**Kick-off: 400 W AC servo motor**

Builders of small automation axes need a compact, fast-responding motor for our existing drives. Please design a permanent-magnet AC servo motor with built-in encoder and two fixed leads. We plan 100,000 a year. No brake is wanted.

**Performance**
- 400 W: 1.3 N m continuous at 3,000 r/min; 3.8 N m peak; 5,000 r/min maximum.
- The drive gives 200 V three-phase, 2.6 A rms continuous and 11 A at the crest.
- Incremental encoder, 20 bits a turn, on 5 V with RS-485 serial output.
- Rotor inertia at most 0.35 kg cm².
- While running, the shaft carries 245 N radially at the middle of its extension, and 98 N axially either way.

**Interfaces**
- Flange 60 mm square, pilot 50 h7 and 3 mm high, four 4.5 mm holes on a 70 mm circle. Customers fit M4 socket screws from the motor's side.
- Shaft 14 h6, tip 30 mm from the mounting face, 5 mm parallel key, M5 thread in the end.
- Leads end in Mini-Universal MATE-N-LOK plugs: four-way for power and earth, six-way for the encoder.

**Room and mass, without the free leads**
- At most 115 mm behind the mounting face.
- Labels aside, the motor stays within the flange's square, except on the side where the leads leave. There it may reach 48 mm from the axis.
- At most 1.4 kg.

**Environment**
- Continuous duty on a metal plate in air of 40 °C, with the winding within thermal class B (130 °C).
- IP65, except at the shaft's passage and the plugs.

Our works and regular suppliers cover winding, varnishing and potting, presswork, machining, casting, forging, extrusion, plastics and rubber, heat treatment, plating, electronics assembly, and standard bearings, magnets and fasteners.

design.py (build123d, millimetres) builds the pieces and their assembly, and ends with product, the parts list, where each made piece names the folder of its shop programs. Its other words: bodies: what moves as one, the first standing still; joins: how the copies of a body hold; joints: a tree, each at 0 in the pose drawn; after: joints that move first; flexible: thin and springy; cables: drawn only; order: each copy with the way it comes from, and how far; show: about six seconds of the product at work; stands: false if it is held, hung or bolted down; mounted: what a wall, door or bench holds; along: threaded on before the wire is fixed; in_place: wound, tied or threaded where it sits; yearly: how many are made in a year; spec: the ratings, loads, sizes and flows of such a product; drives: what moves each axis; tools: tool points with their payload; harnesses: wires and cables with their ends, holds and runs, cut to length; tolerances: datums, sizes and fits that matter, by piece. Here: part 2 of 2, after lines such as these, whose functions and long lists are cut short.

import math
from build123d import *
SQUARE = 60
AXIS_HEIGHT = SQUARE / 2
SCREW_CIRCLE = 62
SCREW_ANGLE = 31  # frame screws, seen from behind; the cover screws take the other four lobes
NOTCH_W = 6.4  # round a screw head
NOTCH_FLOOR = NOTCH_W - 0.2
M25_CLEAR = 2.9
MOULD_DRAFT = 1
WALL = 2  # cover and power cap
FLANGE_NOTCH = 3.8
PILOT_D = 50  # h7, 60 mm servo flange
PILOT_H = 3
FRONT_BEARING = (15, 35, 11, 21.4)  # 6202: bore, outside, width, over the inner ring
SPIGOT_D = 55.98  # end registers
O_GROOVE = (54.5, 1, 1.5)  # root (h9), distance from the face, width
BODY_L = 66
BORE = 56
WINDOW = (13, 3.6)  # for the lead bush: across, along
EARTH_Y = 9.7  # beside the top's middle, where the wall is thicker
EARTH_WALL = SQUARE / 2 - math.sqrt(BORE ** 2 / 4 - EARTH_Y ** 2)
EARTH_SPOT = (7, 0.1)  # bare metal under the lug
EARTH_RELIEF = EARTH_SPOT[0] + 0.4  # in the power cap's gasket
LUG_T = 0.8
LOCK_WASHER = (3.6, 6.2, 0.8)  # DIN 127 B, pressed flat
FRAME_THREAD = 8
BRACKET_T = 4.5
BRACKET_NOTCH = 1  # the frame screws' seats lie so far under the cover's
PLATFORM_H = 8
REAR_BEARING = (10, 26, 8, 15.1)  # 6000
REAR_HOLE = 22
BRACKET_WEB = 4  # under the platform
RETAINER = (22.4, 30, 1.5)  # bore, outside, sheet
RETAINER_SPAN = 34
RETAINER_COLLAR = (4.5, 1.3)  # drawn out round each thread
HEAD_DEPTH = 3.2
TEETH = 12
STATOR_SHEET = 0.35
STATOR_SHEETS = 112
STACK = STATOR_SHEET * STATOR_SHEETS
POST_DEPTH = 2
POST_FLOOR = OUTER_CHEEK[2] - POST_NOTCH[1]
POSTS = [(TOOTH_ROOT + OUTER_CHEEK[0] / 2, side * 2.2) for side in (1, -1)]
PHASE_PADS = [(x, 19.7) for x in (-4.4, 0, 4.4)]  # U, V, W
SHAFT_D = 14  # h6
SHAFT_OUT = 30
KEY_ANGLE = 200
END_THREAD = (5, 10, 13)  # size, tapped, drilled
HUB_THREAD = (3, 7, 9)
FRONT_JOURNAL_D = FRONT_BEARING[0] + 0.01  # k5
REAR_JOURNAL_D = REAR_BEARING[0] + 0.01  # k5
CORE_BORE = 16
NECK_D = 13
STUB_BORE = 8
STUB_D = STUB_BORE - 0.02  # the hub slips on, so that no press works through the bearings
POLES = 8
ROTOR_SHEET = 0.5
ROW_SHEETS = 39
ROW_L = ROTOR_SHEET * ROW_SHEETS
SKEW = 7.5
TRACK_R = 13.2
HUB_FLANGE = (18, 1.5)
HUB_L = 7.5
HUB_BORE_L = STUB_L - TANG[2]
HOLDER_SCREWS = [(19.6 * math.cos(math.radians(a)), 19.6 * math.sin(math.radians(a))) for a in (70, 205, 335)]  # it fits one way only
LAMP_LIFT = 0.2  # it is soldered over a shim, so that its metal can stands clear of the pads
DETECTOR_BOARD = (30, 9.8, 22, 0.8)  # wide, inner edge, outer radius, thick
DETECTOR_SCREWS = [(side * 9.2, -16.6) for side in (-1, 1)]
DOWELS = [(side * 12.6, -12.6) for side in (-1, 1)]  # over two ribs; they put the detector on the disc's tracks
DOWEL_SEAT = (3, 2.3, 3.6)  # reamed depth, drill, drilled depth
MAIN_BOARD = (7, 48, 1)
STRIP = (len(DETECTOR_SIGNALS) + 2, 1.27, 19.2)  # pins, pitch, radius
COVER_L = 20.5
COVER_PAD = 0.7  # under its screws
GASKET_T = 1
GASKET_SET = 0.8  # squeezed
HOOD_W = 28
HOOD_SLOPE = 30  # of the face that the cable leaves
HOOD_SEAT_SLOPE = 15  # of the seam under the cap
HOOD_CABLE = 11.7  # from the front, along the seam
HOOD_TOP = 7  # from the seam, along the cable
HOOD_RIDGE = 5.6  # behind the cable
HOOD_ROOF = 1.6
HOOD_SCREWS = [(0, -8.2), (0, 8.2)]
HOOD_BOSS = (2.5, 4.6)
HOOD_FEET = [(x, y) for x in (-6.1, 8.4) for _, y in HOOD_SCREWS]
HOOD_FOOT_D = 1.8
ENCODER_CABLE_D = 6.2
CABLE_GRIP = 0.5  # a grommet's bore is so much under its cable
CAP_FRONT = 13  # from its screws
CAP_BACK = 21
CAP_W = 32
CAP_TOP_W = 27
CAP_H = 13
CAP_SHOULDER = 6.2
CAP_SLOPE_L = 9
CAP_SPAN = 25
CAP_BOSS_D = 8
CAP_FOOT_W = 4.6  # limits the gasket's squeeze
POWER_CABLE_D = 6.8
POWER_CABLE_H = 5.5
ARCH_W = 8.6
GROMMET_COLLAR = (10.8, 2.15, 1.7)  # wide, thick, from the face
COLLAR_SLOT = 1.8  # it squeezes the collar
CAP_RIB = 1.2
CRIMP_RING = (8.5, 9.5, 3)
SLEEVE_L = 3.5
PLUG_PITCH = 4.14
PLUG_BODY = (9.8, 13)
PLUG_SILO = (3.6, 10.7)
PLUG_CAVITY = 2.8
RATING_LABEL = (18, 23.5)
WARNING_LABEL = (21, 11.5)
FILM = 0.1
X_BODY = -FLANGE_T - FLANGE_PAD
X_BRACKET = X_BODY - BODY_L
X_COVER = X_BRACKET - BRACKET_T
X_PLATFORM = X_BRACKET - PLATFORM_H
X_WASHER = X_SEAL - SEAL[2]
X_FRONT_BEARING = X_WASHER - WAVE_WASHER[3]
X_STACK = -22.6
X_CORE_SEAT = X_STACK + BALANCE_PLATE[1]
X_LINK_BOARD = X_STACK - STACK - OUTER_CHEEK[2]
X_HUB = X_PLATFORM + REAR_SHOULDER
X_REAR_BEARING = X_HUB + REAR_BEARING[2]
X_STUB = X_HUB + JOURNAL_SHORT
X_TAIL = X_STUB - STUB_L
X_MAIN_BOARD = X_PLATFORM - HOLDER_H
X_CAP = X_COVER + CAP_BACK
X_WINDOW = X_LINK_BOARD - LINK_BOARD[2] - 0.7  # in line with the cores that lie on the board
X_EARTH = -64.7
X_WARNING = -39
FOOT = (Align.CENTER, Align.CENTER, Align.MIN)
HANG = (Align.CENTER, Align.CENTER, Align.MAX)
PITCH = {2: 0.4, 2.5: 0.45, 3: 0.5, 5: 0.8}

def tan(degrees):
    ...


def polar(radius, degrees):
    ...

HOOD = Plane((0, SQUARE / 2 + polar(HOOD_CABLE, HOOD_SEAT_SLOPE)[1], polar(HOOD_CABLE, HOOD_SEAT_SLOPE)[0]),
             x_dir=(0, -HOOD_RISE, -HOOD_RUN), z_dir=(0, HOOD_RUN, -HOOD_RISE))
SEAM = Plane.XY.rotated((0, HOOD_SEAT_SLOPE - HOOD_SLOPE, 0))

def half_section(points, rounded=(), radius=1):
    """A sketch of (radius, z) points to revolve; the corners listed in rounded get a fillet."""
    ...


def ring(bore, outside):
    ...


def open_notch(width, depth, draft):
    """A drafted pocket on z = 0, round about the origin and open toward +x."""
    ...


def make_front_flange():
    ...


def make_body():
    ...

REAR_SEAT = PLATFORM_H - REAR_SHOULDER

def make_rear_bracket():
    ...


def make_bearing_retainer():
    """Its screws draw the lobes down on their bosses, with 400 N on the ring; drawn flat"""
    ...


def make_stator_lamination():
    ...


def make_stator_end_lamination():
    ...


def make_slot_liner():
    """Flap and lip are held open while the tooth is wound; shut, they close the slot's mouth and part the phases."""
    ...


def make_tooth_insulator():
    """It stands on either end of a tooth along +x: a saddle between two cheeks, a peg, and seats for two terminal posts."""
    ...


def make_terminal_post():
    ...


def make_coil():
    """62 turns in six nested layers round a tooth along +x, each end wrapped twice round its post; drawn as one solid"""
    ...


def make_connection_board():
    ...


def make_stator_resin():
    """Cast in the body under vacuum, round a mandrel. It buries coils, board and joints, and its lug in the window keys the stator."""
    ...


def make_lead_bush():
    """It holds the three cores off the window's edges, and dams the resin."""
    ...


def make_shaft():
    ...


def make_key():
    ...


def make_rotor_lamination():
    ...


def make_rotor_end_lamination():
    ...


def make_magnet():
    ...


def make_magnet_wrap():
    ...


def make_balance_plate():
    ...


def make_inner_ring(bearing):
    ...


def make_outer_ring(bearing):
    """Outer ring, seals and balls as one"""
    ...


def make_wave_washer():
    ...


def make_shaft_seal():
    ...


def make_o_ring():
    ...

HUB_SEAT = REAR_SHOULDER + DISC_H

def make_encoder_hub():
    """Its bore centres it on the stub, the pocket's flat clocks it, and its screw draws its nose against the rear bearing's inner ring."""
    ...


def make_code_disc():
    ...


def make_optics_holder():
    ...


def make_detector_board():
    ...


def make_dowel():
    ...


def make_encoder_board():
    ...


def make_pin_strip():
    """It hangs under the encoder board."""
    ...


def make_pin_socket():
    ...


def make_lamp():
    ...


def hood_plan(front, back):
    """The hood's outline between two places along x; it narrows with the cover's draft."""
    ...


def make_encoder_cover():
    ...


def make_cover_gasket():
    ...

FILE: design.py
def make_encoder_cap():
    front, foot = polar(HOOD_CABLE, HOOD_SLOPE - HOOD_SEAT_SLOPE)
    lean, back = tan(HOOD_SLOPE), -HOOD_RIDGE - 0.8 * HOOD_TOP
    hole, boss = HOOD_BOSS[0] / 2, HOOD_BOSS[1] / 2
    room = (-CRIMP_RING[1] / 2 - 0.2, front - 2 * WALL)
    with BuildPart() as cap:
        with BuildSketch(Plane.XZ):
            Polygon((back, -HOOD_TOP), (front - 0.3 + (HOOD_TOP + foot) * lean, -HOOD_TOP), (front - 0.3 - (HOOD_TOP - foot) * lean, HOOD_TOP),
                    (-HOOD_RIDGE, HOOD_TOP), align=None)
        extrude(amount=HOOD_W, both=True)
        extrude(Pos(0, 0, -foot) * hood_plan(front + 1, back), HOOD_TOP + foot, taper=0.6, mode=Mode.INTERSECT)
        fillet([edge for edge in cap.edges() if edge.bounding_box().max.Z > HOOD_TOP - 0.1], 0.4)
        split(bisect_by=SEAM.offset(GASKET_SET))
        with BuildSketch(Plane.XY.offset(-foot)):
            with Locations((sum(room) / 2, 0)):
                RectangleRounded(room[1] - room[0], HOOD_W - 2 * WALL, 1)
        extrude(amount=foot + HOOD_TOP - HOOD_ROOF, taper=0.6, mode=Mode.SUBTRACT)
        # bosses, which squeeze the gasket round each screw
        with Locations((0, 0, HOOD_TOP)), Locations(HOOD_SCREWS):
            Cone(boss - 0.1, boss, HOOD_TOP + 1, align=HANG)
            Cone(hole, hole + 0.1, HOOD_TOP + 1, align=HANG, mode=Mode.SUBTRACT)
        with Locations((0, 0, HOOD_TOP)):
            Cone(CRIMP_RING[0] / 2, CRIMP_RING[0] / 2 - 0.1, HOOD_ROOF, align=HANG, mode=Mode.SUBTRACT)
        split(bisect_by=SEAM.offset(GASKET_SET))
        # feet, which reach through the gasket to the hood's ribs and limit its squeeze
        with Locations([(x, y, x * foot / front) for x, y in HOOD_FEET]):
            Cone(HOOD_FOOT_D / 2 - 0.05, HOOD_FOOT_D / 2 + 0.05, 3 * GASKET_T)
        split(bisect_by=SEAM)
    return cap.part


def make_encoder_grommet():
    """A neck round the cable, and a flange that is the cap's gasket."""
    seat = COVER_L / polar(1, HOOD_SEAT_SLOPE)[0]
    with BuildPart() as grommet:
        extrude(SEAM * hood_plan(HOOD_CABLE - 0.5, HOOD_CABLE - seat), GASKET_T)
        Cylinder(CRIMP_RING[0] / 2, 2 * HOOD_TOP)
        split(bisect_by=SEAM)
        Hole((ENCODER_CABLE_D - CABLE_GRIP) / 2)
        with Locations(HOOD_SCREWS + HOOD_FEET):
            Hole(2.2 / 2)
    return grommet.part


def cap_block(inset):
    """The power cap's outside, or with an inset its inside; the body's top is z = 0."""
    front, back, side, top = CAP_FRONT - inset, inset - CAP_BACK, CAP_W / 2 - inset, CAP_H - inset
    lean = CAP_SHOULDER * tan(MOULD_DRAFT)
    with BuildPart() as block:
        with BuildSketch(Plane.XZ):
            Polygon((back, GASKET_SET), (front, GASKET_SET), (front - 2 * lean, top), (CAP_SLOPE_L - CAP_BACK + inset / 3, top),
                    (back + lean, CAP_SHOULDER - inset / 2), align=None)
        extrude(amount=CAP_W, both=True)
        with BuildSketch(Plane.YZ):
            flank = [(side, GASKET_SET), (side - lean, CAP_SHOULDER - inset / 2), (CAP_TOP_W / 2 - inset * 0.7, top)]
            Polygon(*flank, *[(-y, z) for y, z in reversed(flank)], align=None)
        extrude(amount=CAP_W, both=True, mode=Mode.INTERSECT)
    return block.part


def arch(width):
    """The grommet's doorway: round over the cable, and splayed down to the gasket."""
    drop = POWER_CABLE_H - GASKET_SET
    x, y = polar(width / 2, 3)
    foot = x + (y + drop) * tan(3)
    with BuildSketch() as doorway:
        with BuildLine():
            ThreePointArc((x, y), (0, width / 2), (-x, y))
            Polyline((-x, y), (-foot, -drop), (foot, -drop), (x, y))
        make_face()
    return doorway.sketch


def cap_doorway():
    with BuildPart() as doorway:
        extrude(Plane.YZ.offset(CAP_FRONT) * Pos(0, POWER_CABLE_H) * arch(ARCH_W), -CAP_FRONT)
    return doorway.part


CAP_SCREWS = [Location((0, side * CAP_SPAN / 2), side * 90) for side in (-1, 1)]
CAP_RIB_X = CAP_FRONT - WALL - COLLAR_SLOT
CAP_REAR_RIB_X = X_WINDOW - WINDOW[1] / 2 - 1 - X_CAP


def make_power_cap():
    notch = open_notch(NOTCH_FLOOR, CAP_H - CAP_SHOULDER, MOULD_DRAFT)
    well = open_notch(NOTCH_W + 1.5 * WALL, CAP_H, MOULD_DRAFT)
    boss = open_notch(CAP_BOSS_D, CAP_SHOULDER, MOULD_DRAFT)
    with BuildPart() as room:
        add(cap_block(WALL))
        fillet(room.edges().filter_by_position(Axis.Z, GASKET_T, CAP_H), WALL / 4)
        with Locations(CAP_SCREWS):
            add(boss, mode=Mode.SUBTRACT)
            with Locations((0, 0, CAP_SHOULDER - WALL)):
                add(well, mode=Mode.SUBTRACT)
        # a rib behind the grommet's collar, and one that seals ahead of the seam between body and bracket
        with BuildSketch(Plane.XY.offset(CAP_H)):
            with Locations([(x - CAP_RIB / 2, 0) for x in (CAP_RIB_X, CAP_REAR_RIB_X)]):
                Rectangle(CAP_RIB + 0.1, CAP_W)
        extrude(amount=-CAP_H, taper=0.6, mode=Mode.SUBTRACT)
    with BuildPart() as cap:
        add(cap_block(0))
        fillet(cap.edges().filter_by_position(Axis.Z, GASKET_T, CAP_H), 0.5)
        with BuildSketch():
            with Locations(CAP_SCREWS):
                Circle(CAP_FOOT_W / 2)
        extrude(amount=GASKET_SET)
        add(room.part, mode=Mode.SUBTRACT)
        add(cap_doorway(), mode=Mode.SUBTRACT)
        with Locations(CAP_SCREWS):
            Cone(M25_CLEAR / 2, M25_CLEAR / 2 + CAP_SHOULDER * tan(0.6), CAP_SHOULDER, align=FOOT, mode=Mode.SUBTRACT)
            with Locations((0, 0, CAP_SHOULDER)):
                add(notch, mode=Mode.SUBTRACT)
    return cap.part


def make_cap_gasket():
    band = 3.2
    back, front = CAP_REAR_RIB_X + 0.6, CAP_RIB_X - CAP_RIB
    with BuildPart() as gasket:
        with BuildSketch():
            with Locations(((CAP_FRONT - CAP_BACK) / 2, 0)):
                RectangleRounded(CAP_FRONT + CAP_BACK, CAP_W, 0.6)
            with Locations(((front + back) / 2, 0)):
                RectangleRounded(front - back, CAP_W - 2 * band, 1, mode=Mode.SUBTRACT)
            with Locations(CAP_SCREWS):
                with Locations((-1.5, 0)):
                    RectangleRounded(CAP_FOOT_W + band + 0.6, CAP_FOOT_W + 2 * band + 0.4, 2)
                with Locations((CAP_FOOT_W, 0)):
                    SlotCenterToCenter(2 * CAP_FOOT_W, CAP_FOOT_W + 0.2, mode=Mode.SUBTRACT)
            # it keeps clear of the earth lug, whichever way up it lies
            with Locations((X_EARTH - X_CAP, 0)), GridLocations(0, 2 * EARTH_Y, 1, 2):
                Circle(EARTH_RELIEF / 2, mode=Mode.SUBTRACT)
        extrude(amount=GASKET_T)
    return gasket.part


GROMMET_L = CAP_FRONT - CAP_RIB_X + CAP_RIB


def make_power_grommet():
    """Its face is z = 0, and the cable runs inward along +z."""
    with BuildPart() as grommet:
        extrude(arch(ARCH_W), GROMMET_L)
        extrude(Pos(0, 0, GROMMET_COLLAR[2]) * arch(GROMMET_COLLAR[0]), GROMMET_COLLAR[1])
        Cylinder(CRIMP_RING[0] / 2, GROMMET_L + SLEEVE_L, align=FOOT)
        Hole((POWER_CABLE_D - CABLE_GRIP) / 2)
    return grommet.part


def make_crimp_ring():
    """Drawn round, without the crimp's dents"""
    with BuildPart() as crimp:
        extrude(ring(*CRIMP_RING[:2]), CRIMP_RING[2])
    return crimp.part


# ---- Plugs, labels and screws
def plug_places(columns):
    """The cavities in the order of their numbers."""
    return [((k - (columns - 1) / 2) * PLUG_PITCH, row * PLUG_PITCH / 2) for row in (1, -1) for k in range(columns)]


def make_plug(columns):
    side, length = PLUG_BODY
    with BuildPart() as plug:
        Box(side + (columns - 2) * PLUG_PITCH, side, length, align=FOOT)
        chamfer(plug.edges().filter_by(Axis.Z), 0.4)
        with BuildSketch(Plane.XY.offset(length)):
            with Locations(plug_places(columns)[1:]):
                RectangleRounded(PLUG_SILO[0], PLUG_SILO[0], 0.4)
            with Locations(plug_places(columns)[0]):
                Circle(PLUG_SILO[0] / 2)  # the round silo keys it
        extrude(amount=PLUG_SILO[1])
        # rocking latch
        with BuildSketch(Plane.YZ):
            with Locations((side / 2, 0)):
                Polygon((0, 9), (1.8, 9), (2.4, 2), (3.8, 2), (3, 9), (3, 21), (2.2, 22), (0.6, 19.5), (1.8, 19.5), (1.8, 11), (0, 11), align=None)
        extrude(amount=2, both=True)
        with Locations(plug_places(columns)):
            Hole(PLUG_CAVITY / 2)
    return plug.part


def make_contact():
    with BuildPart() as contact:
        Cylinder(PLUG_CAVITY / 2, PLUG_BODY[1], align=FOOT)
        Cylinder(0.7, PLUG_BODY[1] + 8, align=FOOT)
        chamfer(contact.edges().sort_by(Axis.Z)[-1], 0.4)
    return contact.part


def make_label(size):
    with BuildPart() as label:
        with BuildSketch():
            RectangleRounded(*size, 1)
        extrude(amount=FILM)
    return label.part


def make_socket_screw(length):
    """ISO 4762, M3."""
    with BuildPart() as screw:
        revolve(half_section([(0, -length), (1.15, -length), (1.5, 0.35 - length), (1.5, 0), (2.75, 0), (2.75, 2.7), (2.5, 3), (0, 3)]), Axis.Z)
        with BuildSketch(Plane.XY.offset(3)):
            RegularPolygon(2.5 / 2, 6, major_radius=False)
        extrude(amount=-1.65, mode=Mode.SUBTRACT)
    return screw.part


def make_lock_washer():
    bore, outside, thick = LOCK_WASHER
    with BuildPart() as washer:
        extrude(ring(bore, outside), thick)
        with Locations((outside / 2, 0)):
            Box(outside, 0.4, thick, align=FOOT, mode=Mode.SUBTRACT)
    return washer.part


PAN_HEADS = {2: (4, 1.6), 2.2: (4.2, 1.8), 2.5: (5, 2.1), 3: (5.6, 2.4)}


def make_pan_screw(size, length):
    """ISO 7045, or with a size of 2.2 a pointed screw for plastics."""
    (head, high), r = PAN_HEADS[size], size / 2
    tip, point = (0.75 * r, 0.25 * r) if size in PITCH else (0.2, 1.6 * r)
    with BuildPart() as screw:
        with BuildSketch(Plane.XZ):
            with BuildLine():
                Polyline((0.29 * head, high), (0, high), (0, -length), (tip, -length), (r, point - length), (r, 0), (head / 2, 0), (head / 2, 0.45 * high))
                RadiusArc((head / 2, 0.45 * high), (0.29 * head, high), -0.3 * head)
            make_face()
        revolve(axis=Axis.Z)
        for plane in (Plane.XZ, Plane.YZ):
            with BuildSketch(plane):
                Polygon((-0.26 * head, high), (-0.08 * head, 0.4 * high), (0.08 * head, 0.4 * high), (0.26 * head, high), align=None)
            extrude(amount=0.06 * head, both=True, mode=Mode.SUBTRACT)
    return screw.part


# ---- Places
def ahead(x, turn=0):
    """On the axis at x, with z toward the shaft's tip and y up."""
    return Plane((x, 0, AXIS_HEIGHT), x_dir=(0, 1, 0), z_dir=(1, 0, 0)).location * Rot(0, 0, turn)


def behind(x, turn=0):
    """On the axis at x, with z toward the encoder and y up."""
    return Plane((x, 0, AXIS_HEIGHT), x_dir=(0, -1, 0), z_dir=(-1, 0, 0)).location * Rot(0, 0, turn)


def point(place, x=0, y=0, z=0):
    return [round(v, 2) for v in (place * Pos(x, y, z)).position]


def way(place, x=0, y=0, z=0):
    return [round(v, 4) for v in (place * Pos(x, y, z)).position - place.position]


ON_BODY = Pos(X_CAP, 0, SQUARE)
ON_HOOD = behind(X_COVER) * HOOD.location
IN_DOORWAY = behind(X_CAP + CAP_FRONT - 0.2) * Pos(0, SQUARE / 2 + POWER_CABLE_H)
ON_EARTH_SPOT = Pos(X_EARTH, EARTH_Y, SQUARE - EARTH_SPOT[1])
POWER_PLUG = Location((-41, 0, 210), (0, -20, 0)) * Rot(0, 0, -90)
ENCODER_PLUG = Location((-106, 0, 248), (0, -31, 0)) * Rot(0, 0, 90)
TOOTH_FRONTS = [behind(X_STACK, k * 360 / TEETH) for k in range(TEETH)]
TOOTH_REARS = [tooth * Pos(0, 0, STACK) for tooth in TOOTH_FRONTS]
OVER = Rot(180, 0, 0)
PACK_PLACES = [ahead(X_STACK, KEY_ANGLE) * OVER, ahead(X_STACK - 2 * ROW_L, KEY_ANGLE)]
POLE_PLACES = [pack * Rot(0, 0, SKEW / 2 + k * 360 / POLES) for pack in PACK_PLACES for k in range(POLES)]

if __name__ == "__main__":
    stator_lamination, rotor_lamination = make_stator_lamination(), make_rotor_lamination()
    stator_end_lamination, rotor_end_lamination = make_stator_end_lamination(), make_rotor_end_lamination()
    liner, coil, magnet = make_slot_liner(), make_coil(), make_magnet()
    insulator, post, dowel = make_tooth_insulator(), make_terminal_post(), make_dowel()
    balance_plate, o_ring, crimp_ring, contact = make_balance_plate(), make_o_ring(), make_crimp_ring(), make_contact()
    frame_screw, short_screw = make_socket_screw(10), make_socket_screw(8)
    cover_screw, cap_screw, hood_screw = make_pan_screw(3, 25), make_pan_screw(2.5, 10), make_pan_screw(2.2, 13)
    holder_screw, detector_screw = make_pan_screw(2.5, 14), make_pan_screw(2, 4)
    assembly = Compound(children=[
        *[tooth * Pos(0, 0, k * STATOR_SHEET) * stator_lamination for tooth in TOOTH_FRONTS for k in range(STATOR_SHEETS - 1)],  # Stator lamination
        *[tooth * Pos(0, 0, -STATOR_SHEET) * stator_end_lamination for tooth in TOOTH_REARS],  # Stator end lamination
        *[place * liner for place in TOOTH_FRONTS + [tooth * OVER for tooth in TOOTH_REARS]],  # Slot liner
        *[place * insulator for place in TOOTH_REARS + [tooth * OVER for tooth in TOOTH_FRONTS]],  # Tooth insulator
        *[tooth * Pos(*at, POST_FLOOR - POST_DEPTH) * post for at in POSTS for tooth in TOOTH_REARS],  # Terminal post
        *[tooth * coil for tooth in TOOTH_FRONTS],  # Stator coil
        behind(X_LINK_BOARD) * make_connection_board(),  # Connection board-1
        behind(X_STACK) * make_stator_resin(),  # Stator resin-1
        Pos(X_WINDOW, 0, SQUARE) * Rot(0, 0, 90) * make_lead_bush(),  # Lead bush-1
        ahead(0, KEY_ANGLE) * make_shaft(),  # Shaft-1
        ahead(SHAFT_OUT, KEY_ANGLE) * make_key(),  # Key-1
        *[pack * Pos(0, 0, k * ROTOR_SHEET) * rotor_lamination for pack in PACK_PLACES for k in range(ROW_SHEETS - 1)],  # Rotor lamination
        *[pack * Pos(0, 0, ROW_L - ROTOR_SHEET) * rotor_end_lamination for pack in PACK_PLACES],  # Rotor end lamination
        *[place * magnet for place in POLE_PLACES],  # Rotor magnet
        behind(X_STACK) * make_magnet_wrap(),  # Magnet wrap-1
        *[behind(x) * balance_plate for x in (X_CORE_SEAT, X_STACK - 2 * ROW_L)],  # Balance plate
        behind(X_BODY) * make_body(),  # Body-1
        ahead(0) * make_front_flange(),  # Front flange-1
        behind(X_BRACKET) * make_rear_bracket(),  # Rear bracket-1
        *[ahead(-FLANGE_NOTCH) * place * frame_screw for place in PolarLocations(SCREW_CIRCLE / 2, 4, -SCREW_ANGLE)],  # Frame screw
        *[behind(X_COVER + BRACKET_NOTCH) * place * frame_screw for place in PolarLocations(SCREW_CIRCLE / 2, 4, SCREW_ANGLE)],  # Frame screw
        behind(X_BODY - O_GROOVE[1] - O_GROOVE[2] / 2) * o_ring,  # Body O-ring-1
        behind(X_BRACKET + O_GROOVE[1] + O_GROOVE[2] / 2) * o_ring,  # Body O-ring-2
        ahead(X_WASHER) * make_shaft_seal(),  # Shaft seal-1
        behind(X_WASHER) * make_wave_washer(),  # Wave washer-1
        behind(X_FRONT_BEARING) * make_inner_ring(FRONT_BEARING),  # Front bearing inner ring-1
        behind(X_FRONT_BEARING) * make_outer_ring(FRONT_BEARING),  # Front bearing outer ring-1
        behind(X_REAR_BEARING) * make_inner_ring(REAR_BEARING),  # Rear bearing inner ring-1
        behind(X_REAR_BEARING) * make_outer_ring(REAR_BEARING),  # Rear bearing outer ring-1
        ahead(X_REAR_BEARING) * make_bearing_retainer(),  # Bearing retainer-1
        *[behind(X_PLATFORM + HEAD_DEPTH) * place * short_screw for place in GridLocations(RETAINER_SPAN, 0, 2, 1)],  # Retainer screw
        ON_EARTH_SPOT * Pos(0, 0, LUG_T) * make_lock_washer(),  # Earth lock washer-1
        ON_EARTH_SPOT * Pos(0, 0, LUG_T + LOCK_WASHER[2]) * make_pan_screw(3, 5),  # Earth screw-1
        *[behind(X_PLATFORM + DOWEL_SEAT[0]) * Pos(*at) * dowel for at in DOWELS],  # Detector dowel
        behind(X_PLATFORM) * make_detector_board(),  # Detector board-1
        *[behind(X_PLATFORM - DETECTOR_BOARD[3]) * Pos(*at) * detector_screw for at in DETECTOR_SCREWS],  # Detector screw
        behind(X_PLATFORM - DETECTOR_BOARD[3]) * Pos(0, -STRIP[2]) * make_pin_socket(),  # Pin socket-1
        behind(X_MAIN_BOARD) * Pos(0, -STRIP[2]) * make_pin_strip(),  # Pin strip-1
        ahead(X_HUB, KEY_ANGLE) * OVER * make_encoder_hub(),  # Encoder hub-1
        behind(X_HUB - HUB_SEAT) * make_code_disc(),  # Encoder code disc-1
        behind(X_HUB - HUB_L) * short_screw,  # Hub screw-1
        behind(X_PLATFORM) * make_optics_holder(),  # Optics holder-1
        behind(X_MAIN_BOARD) * make_encoder_board(),  # Encoder board-1
        ahead(X_MAIN_BOARD) * Pos(0, -TRACK_R, LAMP_LIFT) * make_lamp(),  # Encoder LED-1
        *[behind(X_MAIN_BOARD - MAIN_BOARD[2]) * Pos(*at) * holder_screw for at in HOLDER_SCREWS],  # Holder screw
        behind(X_COVER) * make_cover_gasket(),  # Cover gasket-1
        behind(X_COVER) * make_encoder_cover(),  # Encoder cover-1
        *[behind(X_COVER - COVER_L - COVER_PAD) * place * cover_screw for place in PolarLocations(SCREW_CIRCLE / 2, 4, -SCREW_ANGLE)],  # Cover screw
        ON_HOOD * make_encoder_grommet(),  # Encoder grommet-1
        ON_HOOD * make_encoder_cap(),  # Encoder cable cap-1
        *[ON_HOOD * Pos(*at, HOOD_TOP) * hood_screw for at in HOOD_SCREWS],  # Encoder cap screw
        ON_BODY * make_cap_gasket(),  # Power cap gasket-1
        ON_BODY * make_power_cap(),  # Power cap-1
        *[ON_BODY * place * Pos(0, 0, CAP_SHOULDER) * cap_screw for place in CAP_SCREWS],  # Power cap screw
        IN_DOORWAY * make_power_grommet(),  # Power grommet-1
        IN_DOORWAY * Pos(0, 0, GROMMET_L) * crimp_ring,  # Crimp ring-1
        ON_HOOD * Pos(0, 0, HOOD_TOP - HOOD_ROOF - CRIMP_RING[2]) * crimp_ring,  # Crimp ring-2
        POWER_PLUG * make_plug(2),  # Power plug-1
        *[POWER_PLUG * Pos(*at) * contact for at in plug_places(2)],  # Power contact
        ENCODER_PLUG * make_plug(3),  # Encoder plug-1
        *[ENCODER_PLUG * Pos(*at) * contact for at in plug_places(3)[1:]],  # Signal contact
        Pos(X_COVER, -SQUARE / 2, AXIS_HEIGHT - 1.5) * Rot(90, -MOULD_DRAFT, 0) * Pos(-COVER_L / 2, 0) * make_label(RATING_LABEL),  # Rating label-1
        Pos(X_WARNING, -SQUARE / 2, AXIS_HEIGHT - 1) * Rot(90, 0, 0) * make_label(WARNING_LABEL),  # Warning label-1
    ])


def copies(name, count, first=1):
    return [f"{name}-{k}" for k in range(first, first + count)]


def put(names, side, travel):
    return {"put": [names] if isinstance(names, str) else names, "from": side, "travel": travel}


def packs(core, count, sheets):
    return [copies(f"{core} lamination", sheets - 1, k * (sheets - 1) + 1) + [f"{core} end lamination-{k + 1}"] for k in range(count)]


def stacked(pack, side):
    """The die does this: it presses each blank onto the one before, and lets the pack out whole."""
    return [{"put": pack[-1:]}, *[put(sheet, side, 2) for sheet in reversed(pack[:-1])]]


def pair(name, tooth):
    return [f"{name}-{tooth}", f"{name}-{tooth + TEETH}"]


def tapped(size, places, start, end):
    return [{"male": False, "d": size, "pitch": PITCH[size], "from": [x, y, start], "to": [x, y, end]} for x, y in places]


def lobes(angle):
    return [polar(SCREW_CIRCLE / 2, angle + 90 * k) for k in range(4)]


FRONT, REAR, ABOVE = [1, 0, 0], [-1, 0, 0], [0, 0, 1]
OUT_OF_HOOD = way(ON_HOOD, z=1)
SHAFT_MIDDLE = [SHAFT_OUT / 2, 0, AXIS_HEIGHT]
RETAINER_SCREWS = [(-RETAINER_SPAN / 2, 0), (RETAINER_SPAN / 2, 0)]
STATOR_PACKS, ROTOR_PACKS = packs("Stator", TEETH, STATOR_SHEETS), packs("Rotor", 2, ROW_SHEETS)
ROTOR_STACK = [sheet for pack in ROTOR_PACKS for sheet in pack]
MAGNETS = copies("Rotor magnet", 2 * POLES)
# C3: the journals' press fits and the warm rotor take up a normal clearance
FRONT_BEARING_NAME = "deep-groove ball bearing 6202-2RS C3, 15 x 35 x 11"
REAR_BEARING_NAME = "deep-groove ball bearing 6000-2RS C3, 10 x 26 x 8"
POWER_PLUG_NAME = "Mini-Universal MATE-N-LOK plug, 4-way, with crimp pins, 600 V 9 A"
ENCODER_PLUG_NAME = "Mini-Universal MATE-N-LOK plug, 6-way, with crimp pins"
POWER_Z = SQUARE + POWER_CABLE_H
POWER_CORES = [("U", "red", 2.6), ("V", "white", 2.6), ("W", "black", 2.6), ("PE", "green-yellow", 0)]
ENCODER_CORES = [("FG", 6, "grey", 0), ("E5V", 4, "white", 0.1), ("GND", 5, "black", 0.1), ("PS", 2, "blue", 0.03), ("PS_N", 3, "violet", 0.03)]

product = {
    "name": "AC servo motor 400 W with encoder and leads",
    "yearly": 100000,
    "pieces": {
        "Body": {"folder": "body", "material": "aluminium 6063-T6", "finish": "anodised aluminium",
                 "threads": tapped(3, lobes(SCREW_ANGLE), 0, FRAME_THREAD) + tapped(3, lobes(SCREW_ANGLE), BODY_L, BODY_L - FRAME_THREAD)
                 + [{"male": False, "d": 2.5, "pitch": PITCH[2.5], "from": [x, SQUARE / 2, X_BODY - X_CAP], "to": [x, SQUARE / 2 - 5, X_BODY - X_CAP]}
                    for x in (-CAP_SPAN / 2, CAP_SPAN / 2)]
                 + [{"male": False, "d": 3, "pitch": PITCH[3], "from": [-EARTH_Y, SQUARE / 2, X_BODY - X_EARTH], "to": [-EARTH_Y, SQUARE / 2 - EARTH_WALL, X_BODY - X_EARTH]}]},
        "Front flange": {"folder": "front_flange", "material": "aluminium A380", "finish": "aluminium"},
        "Rear bracket": {"folder": "rear_bracket", "material": "aluminium A380", "finish": "aluminium",
                         "threads": tapped(3, lobes(-SCREW_ANGLE), BRACKET_T, 0)
                         + tapped(2.5, HOLDER_SCREWS, PLATFORM_H, PLATFORM_H - BRACKET_WEB) + tapped(2, DETECTOR_SCREWS, PLATFORM_H, PLATFORM_H - BRACKET_WEB)},
        "Bearing retainer": {"folder": "bearing_retainer", "material": "steel DC01", "finish": "zinc steel", "threads": tapped(3, RETAINER_SCREWS, -RETAINER_COLLAR[1], RETAINER[2])},
        "Stator lamination": {"folder": "stator_lamination", "material": "electrical steel M270-35A", "finish": "steel"},
        "Stator end lamination": {"folder": "stator_end_lamination", "material": "electrical steel M270-35A", "finish": "steel"},
        "Slot liner": {"folder": "slot_liner", "material": "PET", "finish": "#f1ecd9 plastic"},
        "Tooth insulator": {"folder": "tooth_insulator", "material": "PBT-GF30 V0", "finish": "#e6dfc8 plastic"},
        "Lead bush": {"folder": "lead_bush", "material": "silicone", "finish": "white rubber"},
        "Connection board": {"folder": "connection_board", "material": "FR4", "finish": "green plastic"},
        "Shaft": {"folder": "shaft", "material": "steel C45", "finish": "steel",
                  "threads": tapped(END_THREAD[0], [(0, 0)], SHAFT_OUT, SHAFT_OUT - END_THREAD[1]) + tapped(HUB_THREAD[0], [(0, 0)], X_TAIL, X_TAIL + HUB_THREAD[1])},
        "Rotor lamination": {"folder": "rotor_lamination", "material": "electrical steel M400-50A", "finish": "steel"},
        "Rotor end lamination": {"folder": "rotor_end_lamination", "material": "electrical steel M400-50A", "finish": "steel"},
        "Balance plate": {"folder": "balance_plate", "material": "brass C260", "finish": "brass"},
        "Encoder hub": {"folder": "encoder_hub", "material": "aluminium 6061-T6", "finish": "aluminium"},
        "Optics holder": {"folder": "optics_holder", "material": "PBT-GF30", "finish": "black plastic"},
        "Detector board": {"folder": "detector_board", "material": "FR4", "finish": "green plastic"},
        "Encoder board": {"folder": "encoder_board", "material": "FR4", "finish": "green plastic"},
        "Encoder cover": {"folder": "encoder_cover", "material": "PBT-GF30 V0", "finish": "#26272b plastic"},
        "Encoder cable cap": {"folder": "encoder_cap", "material": "PBT-GF30 V0", "finish": "#26272b plastic"},
        "Power cap": {"folder": "power_cap", "material": "PBT-GF30 V0", "finish": "#26272b plastic"},
        "Cover gasket": {"folder": "cover_gasket", "material": "rubber NBR", "finish": "black rubber"},
        "Power cap gasket": {"folder": "cap_gasket", "material": "silicone", "finish": "white rubber"},
        "Power grommet": {"folder": "power_grommet", "material": "rubber NBR", "finish": "black rubber"},
        "Encoder grommet": {"folder": "encoder_grommet", "material": "rubber NBR", "finish": "black rubber"},
        "Crimp ring": {"folder": "crimp_ring", "material": "brass C260", "finish": "brass"},
        "Stator coil": {"bought": "enamelled copper winding wire 0.55 mm, class F, 62 turns", "material": "copper", "finish": "copper", "grams": 13.7},
        "Terminal post": {"bought": "square coil terminal pin 0.5 x 0.5 x 5, tinned bronze", "material": "phosphor bronze", "finish": "tin", "grams": 0.01},
        "Stator resin": {"bought": "filled epoxy potting resin, class F, 0.8 W/mK", "material": "epoxy", "finish": "#3b3835 plastic", "grams": 30},  # with what lies between the wires
        "Rotor magnet": {"bought": "arc magnet NdFeB N48SH, 10.2 x 2.9 x 19.5", "material": "neodymium", "finish": "nickel", "grams": 3.8},
        "Magnet wrap": {"bought": "glass banding tape 0.2 mm, resin-bonded", "material": "glass fibre", "finish": "#d8cf9c plastic", "grams": 1.5},
        "Key": {"bought": "square-ended parallel key DIN6885 B 5 x 5 x 22.5, steel C45", "material": "steel C45", "finish": "steel", "grams": 4.4},
        "Front bearing inner ring": {"bought": FRONT_BEARING_NAME, "material": "steel", "finish": "steel"},
        "Front bearing outer ring": {"bought": FRONT_BEARING_NAME, "material": "steel", "finish": "steel"},
        "Rear bearing inner ring": {"bought": REAR_BEARING_NAME, "material": "steel", "finish": "steel"},
        "Rear bearing outer ring": {"bought": REAR_BEARING_NAME, "material": "steel", "finish": "steel"},
        "Wave washer": {"bought": "wave spring washer for bearing 6202, 34.6 x 29 x 0.4, 60 N", "material": "spring steel", "finish": "bright steel", "grams": 0.9, "flexible": True},
        "Shaft seal": {"bought": "rotary shaft seal 15 x 21 x 3, type G, nbr", "material": "rubber", "finish": "black rubber", "grams": 1.3},
        "Body O-ring": {"bought": "ORING 54x1"},
        "Encoder code disc": {"bought": "encoder code disc 32 x 12 x 1, chrome on glass, 512 lines", "material": "glass", "finish": "clear", "grams": 1.7},
        "Encoder LED": {"bought": "collimated point-source infrared LED for encoders, TO-46 with lens, 850 nm, 50 mA, beam 4 mm within 2 degrees",
                        "material": "steel and glass", "finish": "nickel", "grams": 0.3},
        "Detector dowel": {"bought": "ISO2338 2.5x6"},
        "Pin strip": {"bought": "board-stacking pin header 1 x 10, 1.27 pitch", "material": "nylon and brass", "finish": "black plastic", "grams": 0.2},
        "Pin socket": {"bought": "surface-mount pin socket 1 x 10, 1.27 pitch, 4.6 high", "material": "nylon and brass", "finish": "black plastic", "grams": 0.2},
        "Power plug": {"bought": POWER_PLUG_NAME, "material": "nylon", "finish": "#efece2 plastic", "grams": 1.6},
        "Power contact": {"bought": POWER_PLUG_NAME, "material": "brass", "finish": "tin", "grams": 0.15},
        "Encoder plug": {"bought": ENCODER_PLUG_NAME, "material": "nylon", "finish": "#efece2 plastic", "grams": 2.2},
        "Signal contact": {"bought": ENCODER_PLUG_NAME, "material": "brass", "finish": "tin", "grams": 0.15},
        "Rating label": {"bought": "self-adhesive polyester label 18 x 23.5", "material": "PET", "finish": "white plastic", "grams": 0.1},
        "Warning label": {"bought": "self-adhesive polyester label 21 x 11.5", "material": "PET", "finish": "#dfe3ea plastic", "grams": 0.1},
        # Machine screws are set with thread lock, all but the earth screw. Frame and hub 1 N m, retainer and earth 0.5, cover 0.35, the smaller ones 0.2.
        "Frame screw": {"bought": "ISO4762 M3x10", "finish": "blackened steel"},
        "Retainer screw": {"bought": "ISO4762 M3x8", "finish": "blackened steel"},
        "Hub screw": {"bought": "ISO4762 M3x8", "finish": "blackened steel"},  # it clamps hub and inner ring with 1.6 kN; the stub's flat keys the hub
        "Earth lock washer": {"bought": "spring lock washer M3, DIN 127 B, 3.1 x 6.2 x 0.8", "material": "zinc steel", "finish": "zinc steel", "grams": 0.11},
        "Earth screw": {"bought": "ISO7045 M3x5"},
        "Detector screw": {"bought": "ISO7045 M2x4"},
        "Holder screw": {"bought": "ISO7045 M2.5x14"},
        "Cover screw": {"bought": "ISO7045 M3x25", "finish": "blackened steel"},
        "Power cap screw": {"bought": "ISO7045 M2.5x10", "finish": "blackened steel"},  # the thread lock seals its hole, which ends on the stator
        "Encoder cap screw": {"bought": "TAPPING 2.2x13", "finish": "blackened steel"},
    },
    "bodies": {
        "frame": ["Body-1"],
        "rotor": ["Shaft-1", "Key-1", *ROTOR_STACK, *MAGNETS, "Magnet wrap-1", *copies("Balance plate", 2), "Front bearing inner ring-1",
                  "Rear bearing inner ring-1", "Encoder hub-1", "Encoder code disc-1", "Hub screw-1"],
    },
    "joints": [{"name": "shaft", "type": "hinge", "on": "frame", "moves": "rotor", "at": [X_FRONT_BEARING, 0, AXIS_HEIGHT], "axis": FRONT}],

    # With magnets at 100 C the winding gives 1.37 N m at 2.6 A, and 3.87 at 11 A crest; at 5000 r/min it asks 176 V.
    # A phase has 1.9 ohms. At the rated load, on its plate in air of 40 C, the frame reaches 100 C and the winding 115 C (class B).
    "drives": [{"joint": "shaft", "by": ["Stator coil-1", "Rotor magnet-1"], "rated": 1.3, "peak": 3.8, "speed": 5000 * 6, "brake": False}],  # rated at 3000 r/min
    "joins": [
        *[[sheet, following, "press"] for pack in STATOR_PACKS + ROTOR_PACKS for sheet, following in zip(pack, pack[1:])],  # the interlocks
        *[[insulator, sheet, "press"] for k, pack in enumerate(STATOR_PACKS, 1) for insulator, sheet in zip(pair("Tooth insulator", k), (pack[-1], pack[0]))],
        *[[post, piece, how] for k in range(1, TEETH + 1) for post in pair("Terminal post", k)
          for piece, how in ((f"Tooth insulator-{k}", "press"), (f"Stator coil-{k}", "solder"), ("Connection board-1", "solder"))],
        # the glue is the resin
        *[[piece, f"Stator coil-{k}", "glue"] for k in range(1, TEETH + 1) for piece in pair("Slot liner", k) + pair("Tooth insulator", k)],
        *[["Stator resin-1", piece, "glue"] for piece in ("Body-1", "Connection board-1", *copies("Tooth insulator", 2 * TEETH))],
        ["Lead bush-1", "Body-1", "press"],
        *[[dowel, "Rear bracket-1", "press"] for dowel in copies("Detector dowel", 2)],
        *[[piece, "Shaft-1", "press"] for piece in (*ROTOR_STACK, *copies("Balance plate", 2), "Key-1", "Front bearing inner ring-1", "Rear bearing inner ring-1")],
        *[[pole, f"Balance plate-{k // POLES + 1}", "glue"] for k, pole in enumerate(MAGNETS)],
        *[["Magnet wrap-1", pole, "glue"] for pole in MAGNETS],
        ["Shaft seal-1", "Front flange-1", "press"],
        ["Encoder code disc-1", "Encoder hub-1", "glue"],
        ["Pin socket-1", "Detector board-1", "solder"],
        ["Pin strip-1", "Encoder board-1", "solder"],
        ["Encoder LED-1", "Encoder board-1", "solder"],
        ["Crimp ring-1", "Power grommet-1", "crimp"],
        ["Crimp ring-2", "Encoder grommet-1", "crimp"],
        ["Rating label-1", "Encoder cover-1", "glue"],
        ["Warning label-1", "Body-1", "glue"],
    ],
    # Supplies, both from the drive in its own cabinet, which also holds the overload trip and the stop circuit:
    #   200 V three-phase, 2.6 A (11 A crest): power plug 1 to 3, power lead, connection board, twelve coils in a star.
    #   Earth: power plug 4, lug on the body, under the power cap.
    #   5 V, 0.1 A: encoder plug 4 and 5, encoder lead, encoder board; it feeds the lamp and, with 3.3 V by the pin strip, the detector.
    #   Position goes back on the twisted RS-485 pair, encoder plug 2 and 3; the supply is the other pair.
    #   FG, on 6, is the screen's drain wire, sleeved where it leaves the jacket.
    # Each lead is one cable, and the wires at its two ends are its own cores, unbroken
    "harnesses": [
        {"name": "Power lead", "after": "@power lead",
         "ends": {**{phase: {"board": "Connection board-1", "ref": f"J{k}", "out": ABOVE} for k, phase in enumerate("UVW", 1)},
                  "PE": {"on": "Earth screw-1", "by": "ring M3", "at": point(ON_EARTH_SPOT), "out": [0, -1, 0], "row": ABOVE},
                  "inner": {"by": "strip", "at": [X_CAP + 3.5, 0, POWER_Z], "along": FRONT},
                  "outer": {"by": "strip", "at": point(POWER_PLUG, z=-30), "along": way(POWER_PLUG, z=1)},
                  "plug": {"drawn": "Power plug-1", "by": "Mini-Fit 2x2", "at": point(POWER_PLUG), "out": way(POWER_PLUG, z=-1),
                           "row": way(POWER_PLUG, x=1)}},
         "holds": {"grommet": {"by": "Power grommet-1", "at": point(IN_DOORWAY, z=4), "along": FRONT},
                   "sleeve": {"at": point(POWER_PLUG, z=-48), "along": way(POWER_PLUG, z=1)}},
         "runs": [*[[phase, 31, [X_WINDOW, -x, SQUARE - 2], [X_WINDOW, -x, SQUARE + 2], [X_WINDOW + 4, -x, POWER_Z + 1], "inner"] for phase, (x, _) in zip("UVW", PHASE_PADS)],
                  ["PE", 27, [-62, -5, 62], [-58, -3, 63.5], "inner"],
                  ["inner", 5.3, "grommet", 126, [-32, 0, 68], [-21, 0, 75], [-12, 0, 88], [-7, 0, 103], [-6, 0, 117], [-9, 0, 130], [-14, 0, 142], "sleeve"],
                  {"via": ["sleeve", 18, "outer"], "cover": "shrink"},
                  ["outer", 30, "plug"]],
         "wires": [*[[net, f"{net}.1", f"inner.{k}", f"AWG20 PTFE {colour}", amps] for k, (net, colour, amps) in enumerate(POWER_CORES, 1)],
                   *[[net, f"outer.{k}", f"plug.{k}", f"AWG20 PTFE {colour}", amps] for k, (net, colour, amps) in enumerate(POWER_CORES, 1)]],
         "cables": [{"kind": "4x0.5 cable, PTFE cores in a PVC jacket", "d": POWER_CABLE_D, "from": "inner", "to": "outer", "amps": 2.6}]},
        {"name": "Encoder lead", "after": "Encoder grommet-1",
         "ends": {"board": {"board": "Encoder board-1", "ref": "J1", "fitted_in_place": True, "after": "@cover"},
                  "inner": {"by": "strip", "at": point(ON_HOOD, z=-2.5), "along": OUT_OF_HOOD},
                  "outer": {"by": "strip", "at": point(ENCODER_PLUG, z=-18), "along": way(ENCODER_PLUG, z=1)},
                  "plug": {"drawn": "Encoder plug-1", "by": "Mini-Fit 2x3", "at": point(ENCODER_PLUG), "out": way(ENCODER_PLUG, z=-1),
                           "row": way(ENCODER_PLUG, x=1)}},
         "holds": {"grommet": {"by": "Encoder grommet-1", "at": point(ON_HOOD, z=HOOD_TOP / 2), "along": OUT_OF_HOOD},
                   "sleeve": {"at": point(ENCODER_PLUG, z=-40), "along": way(ENCODER_PLUG, z=1)}},
         "runs": [{"via": ["board", 70, [-95, 9, 21], [-95, 0, 20], [-95, -6, 28], [-95, -3, 40], [-95, 0, 52], "inner"], "cover": "twisted"},
                  ["inner", 6, "grommet", 167, [-80, 0, 79], [-69, 0, 91], [-58, 0, 106], [-52, 0, 122], [-52, 0, 146], [-60, 0, 170], [-72, 0, 193], "sleeve"],
                  {"via": ["sleeve", 22, "outer"], "cover": "shrink"},
                  ["outer", 18, "plug"]],
         "wires": [*[[net, f"board.{k}", f"inner.{k}", f"AWG26 {colour}", amps] for k, (net, _, colour, amps) in enumerate(ENCODER_CORES, 1)],
                   *[[net, f"outer.{k}", f"plug.{pin}", f"AWG26 {colour}", amps] for k, (net, pin, colour, amps) in enumerate(ENCODER_CORES, 1)]],
         "cables": [{"kind": "2x2x0.14 screened twisted-pair cable with drain wire", "d": ENCODER_CABLE_D, "from": "inner", "to": "outer", "amps": 0.1}]},
    ],
    "order": [
        *[{"group": f"segment {k}", "steps": [
            *stacked(pack, FRONT),
            put(f"Tooth insulator-{k}", REAR, 10),
            put(f"Tooth insulator-{k + TEETH}", FRONT, 10),
            put(pair("Terminal post", k), REAR, 10),
            *[put(film, way(tooth, y=side), 10) for film, side in zip(pair("Slot liner", k), (1, -1))],
            {"put": [f"Stator coil-{k}"], "in_place": "wound"}]}  # on a spindle, with the layers' crossings at the front end
          for k, (pack, tooth) in enumerate(zip(STATOR_PACKS, TOOTH_FRONTS), 1)],
        # A collet closes the ring on a magnetic mandrel, whose ribs in the slots' mouths clock it to the window.
        # It is gauged there, and paired with a body for 0.06 to 0.1 of interference: the wall doesn't yield, and still grips at 110 C.
        {"group": "stator", "steps": [
            {"put": ["@segment 1"]},
            *[put(f"@segment {k}", REAR, 60) for k in range(2, TEETH + 1)],
            put("Connection board-1", REAR, 15)]},
        *[{"group": f"rotor pack {k}", "steps": stacked(pack, side)} for k, (pack, side) in enumerate(zip(ROTOR_PACKS, (FRONT, REAR)), 1)],
        {"group": "rotor", "steps": [
            {"put": ["Shaft-1"]},
            put("Balance plate-1", REAR, 70),
            put("@rotor pack 1", REAR, 70),
            put("@rotor pack 2", REAR, 70),
            *[put(pole, way(place, x=1), 15) for pole, place in zip(MAGNETS, POLE_PLACES)],
            put("Balance plate-2", REAR, 30),
            {"put": ["Magnet wrap-1"], "in_place": "wound"},
            put(["Front bearing inner ring-1", "Front bearing outer ring-1"], FRONT, 55)]},
        {"group": "bracket", "steps": [
            {"put": ["Rear bracket-1"]},
            put(["Rear bearing inner ring-1", "Rear bearing outer ring-1"], FRONT, 20),
            put("Bearing retainer-1", FRONT, 15),
            put(copies("Retainer screw", 2), REAR, 20),
            put(copies("Detector dowel", 2), REAR, 10),
            put("Body O-ring-2", FRONT, 15)]},
        {"group": "flange", "steps": [
            {"put": ["Front flange-1"]},
            put("Shaft seal-1", REAR, 25),
            put("Wave washer-1", REAR, 25),
            put("Body O-ring-1", REAR, 20)]},
        {"group": "detector", "steps": [{"put": ["Detector board-1"]}, put("Pin socket-1", REAR, 10)]},
        {"group": "main board", "steps": [{"put": ["Encoder board-1"]}, put(["Encoder LED-1", "Pin strip-1"], FRONT, 10)]},
        {"group": "power lead", "steps": [{"put": ["Power grommet-1"]}, put("Crimp ring-1", REAR, 10)]},
        {"group": "cover", "steps": [
            {"put": ["Encoder cover-1"]},
            put("Encoder grommet-1", OUT_OF_HOOD, 20),
            put("Crimp ring-2", OUT_OF_HOOD, 20),
            put("Encoder cable cap-1", OUT_OF_HOOD, 25),
            put(copies("Encoder cap screw", 2), OUT_OF_HOOD, 25)]},
        {"put": ["Body-1"]},
        put("@stator", REAR, 70),  # the body is at 200 C, which leaves 0.13 of play at least
        put("Lead bush-1", ABOVE, 15),
        put("Power cap gasket-1", ABOVE, 15),
        put("@power lead", ABOVE, 20),  # its cores go through the bush, and are soldered from the body's open end
        put("Earth lock washer-1", ABOVE, 15),
        put("Earth screw-1", ABOVE, 20),
        {"put": ["Stator resin-1"], "in_place": "poured"},
        put("@bracket", REAR, 20),
        put("@rotor", FRONT, 95),  # a sleeve backs the rear bearing's inner ring
        put("@flange", FRONT, 55),  # a sleeve leads the seal over keyway and shoulder
        put(copies("Frame screw", 4), FRONT, 50),
        put(copies("Frame screw", 4, 5), REAR, 25),
        put("@detector", REAR, 15),
        put(copies("Detector screw", 2), REAR, 20),
        put("Encoder hub-1", REAR, 20),  # slipped on, with its flat on the keyway's side
        put("Hub screw-1", REAR, 20),  # the shaft is held by its keyway
        # Under a camera the disc's index is set to the keyway, and so to the magnets; its track is centred to 0.002 on the turning shaft, and the bond is cured by light.
        # The finished motor is run against a master encoder, and what is left of the commutation offset is stored on the board.
        put("Encoder code disc-1", REAR, 20),
        put("Optics holder-1", REAR, 20),
        put("@main board", REAR, 15),
        put(copies("Holder screw", 3), REAR, 25),
        put("Cover gasket-1", REAR, 25),
        put("@cover", REAR, 30),
        put(copies("Cover screw", 4), REAR, 35),
        put("Power cap-1", ABOVE, 25),
        put(copies("Power cap screw", 2), ABOVE, 25),
        # the contacts are crimped on the cores first, and the housings pushed over them
        put(["Power plug-1", *copies("Power contact", 4)], ABOVE, 30),
        put(["Encoder plug-1", *copies("Signal contact", 5)], ABOVE, 30),
        put("Key-1", way(ahead(0, KEY_ANGLE), x=1), 35),
        put(["Rating label-1", "Warning label-1"], [0, -1, 0], 15),
    ],
    "show": [{"move": {"shaft": 90}, "seconds": 0.7}, {"move": {"shaft": 180}, "seconds": 0.7}, {"move": {"shaft": -180}, "seconds": 1.3},
             {"move": {"shaft": 1080}, "seconds": 3.3, "steady": True}],
    "stands": False,
    "mounted": ["Front flange-1"],
    "tools": [{"on": "Shaft-1", "at": SHAFT_MIDDLE, "payload_kg": 25}],  # the shaft's rated radial load of 245 N, as a weight
    "tolerances": {
        "Front flange": {"general": "ISO 2768-mK", "datums": [[BORE / 2, 0, 0], [PILOT_D / 2, 0, PILOT_H / 2]], "features": [
            {"at": [PILOT_D / 2, 0, PILOT_H / 2], "size": "h7"}, {"at": [SPIGOT_D / 2, 0, X_BODY - O_GROOVE[1] / 2], "size": "h7"},
            {"at": [O_GROOVE[0] / 2, 0, X_BODY - O_GROOVE[1] - O_GROOVE[2] / 2], "size": "h9"},
            {"at": [FRONT_BEARING[1] / 2, 0, X_FRONT_BEARING - FRONT_BEARING[2] / 2], "size": "H7", "position": 0.04, "ra": 0.8}]},
        "Body": {"general": "ISO 2768-mK", "datums": [[BORE / 2 + 1, 0, 0], [BORE / 2, 0, BODY_L / 2]], "features": [{"at": [BORE / 2, 0, BODY_L / 2], "size": "JS7"}]},
        "Rear bracket": {"general": "ISO 2768-mK", "datums": [[BORE / 2 + 1, 0, 0], [SPIGOT_D / 2, 0, -O_GROOVE[1] / 2]], "features": [
            {"at": [SPIGOT_D / 2, 0, -O_GROOVE[1] / 2], "size": "h7"}, {"at": [REAR_BEARING[1] / 2, 0, REAR_SEAT / 2], "size": "H7", "position": 0.04, "ra": 0.8},
            {"at": [O_GROOVE[0] / 2, 0, -O_GROOVE[1] - O_GROOVE[2] / 2], "size": "h9"},
            {"at": [REAR_HOLE / 2 + 1, 0, REAR_SEAT], "place": 0.04}, {"at": [0, TRACK_R, PLATFORM_H], "place": 0.04},
            *[{"at": [x, y, PLATFORM_H - 1], "size": "H7", "position": 0.05} for x, y in DOWELS]]},
        "Encoder hub": {"general": "ISO 2768-mK", "datums": [[NECK_D / 2 - 1, 0, 0], [STUB_BORE / 2, 0, HUB_BORE_L / 2]], "features": [
            {"at": [STUB_BORE / 2, 0, HUB_BORE_L / 2], "size": "H6"}, {"at": [HUB_FLANGE[0] / 2 - 1, 0, HUB_SEAT], "place": 0.03}]},
        **{sheet: {"features": [{"at": [-CORE_BORE / 2, 0, ROTOR_SHEET / 2], "size": [-0.02, 0.035]}]}  # as punched: up to 0.06 tight on the shaft
           for sheet in ("Rotor lamination", "Rotor end lamination")},
        "Shaft": {"general": "ISO 2768-mK", "features": [
            {"at": [-SHAFT_D / 2, 0, SHAFT_OUT / 2], "size": "h6", "ra": 0.8},
            {"at": [FRONT_JOURNAL_D / 2, 0, X_FRONT_BEARING], "size": "h5", "ra": 0.4},
            {"at": [REAR_JOURNAL_D / 2, 0, (X_REAR_BEARING + X_STUB) / 2], "size": "h5", "ra": 0.4},
            {"at": [STUB_D / 2, 0, X_STUB - HUB_BORE_L / 2], "size": "h5"}]},
    },
    # The watts are the output at the shaft; IP65 leaves out the shaft's passage and the plugs.
    "spec": {"grams": 1200, "volts": 200, "watts": 400, "rpm": 3000, "ip": 65, "mates": [["Front flange-1", "PCD 70"]],
             "loads": [{"on": "Shaft-1", "newtons": 245, "way": [0, 0, -1], "at": SHAFT_MIDDLE}, {"on": "Shaft-1", "newtons": 98, "way": REAR, "at": SHAFT_MIDDLE},
                       {"joint": "shaft", "newton_metres": 3.8}]},
}
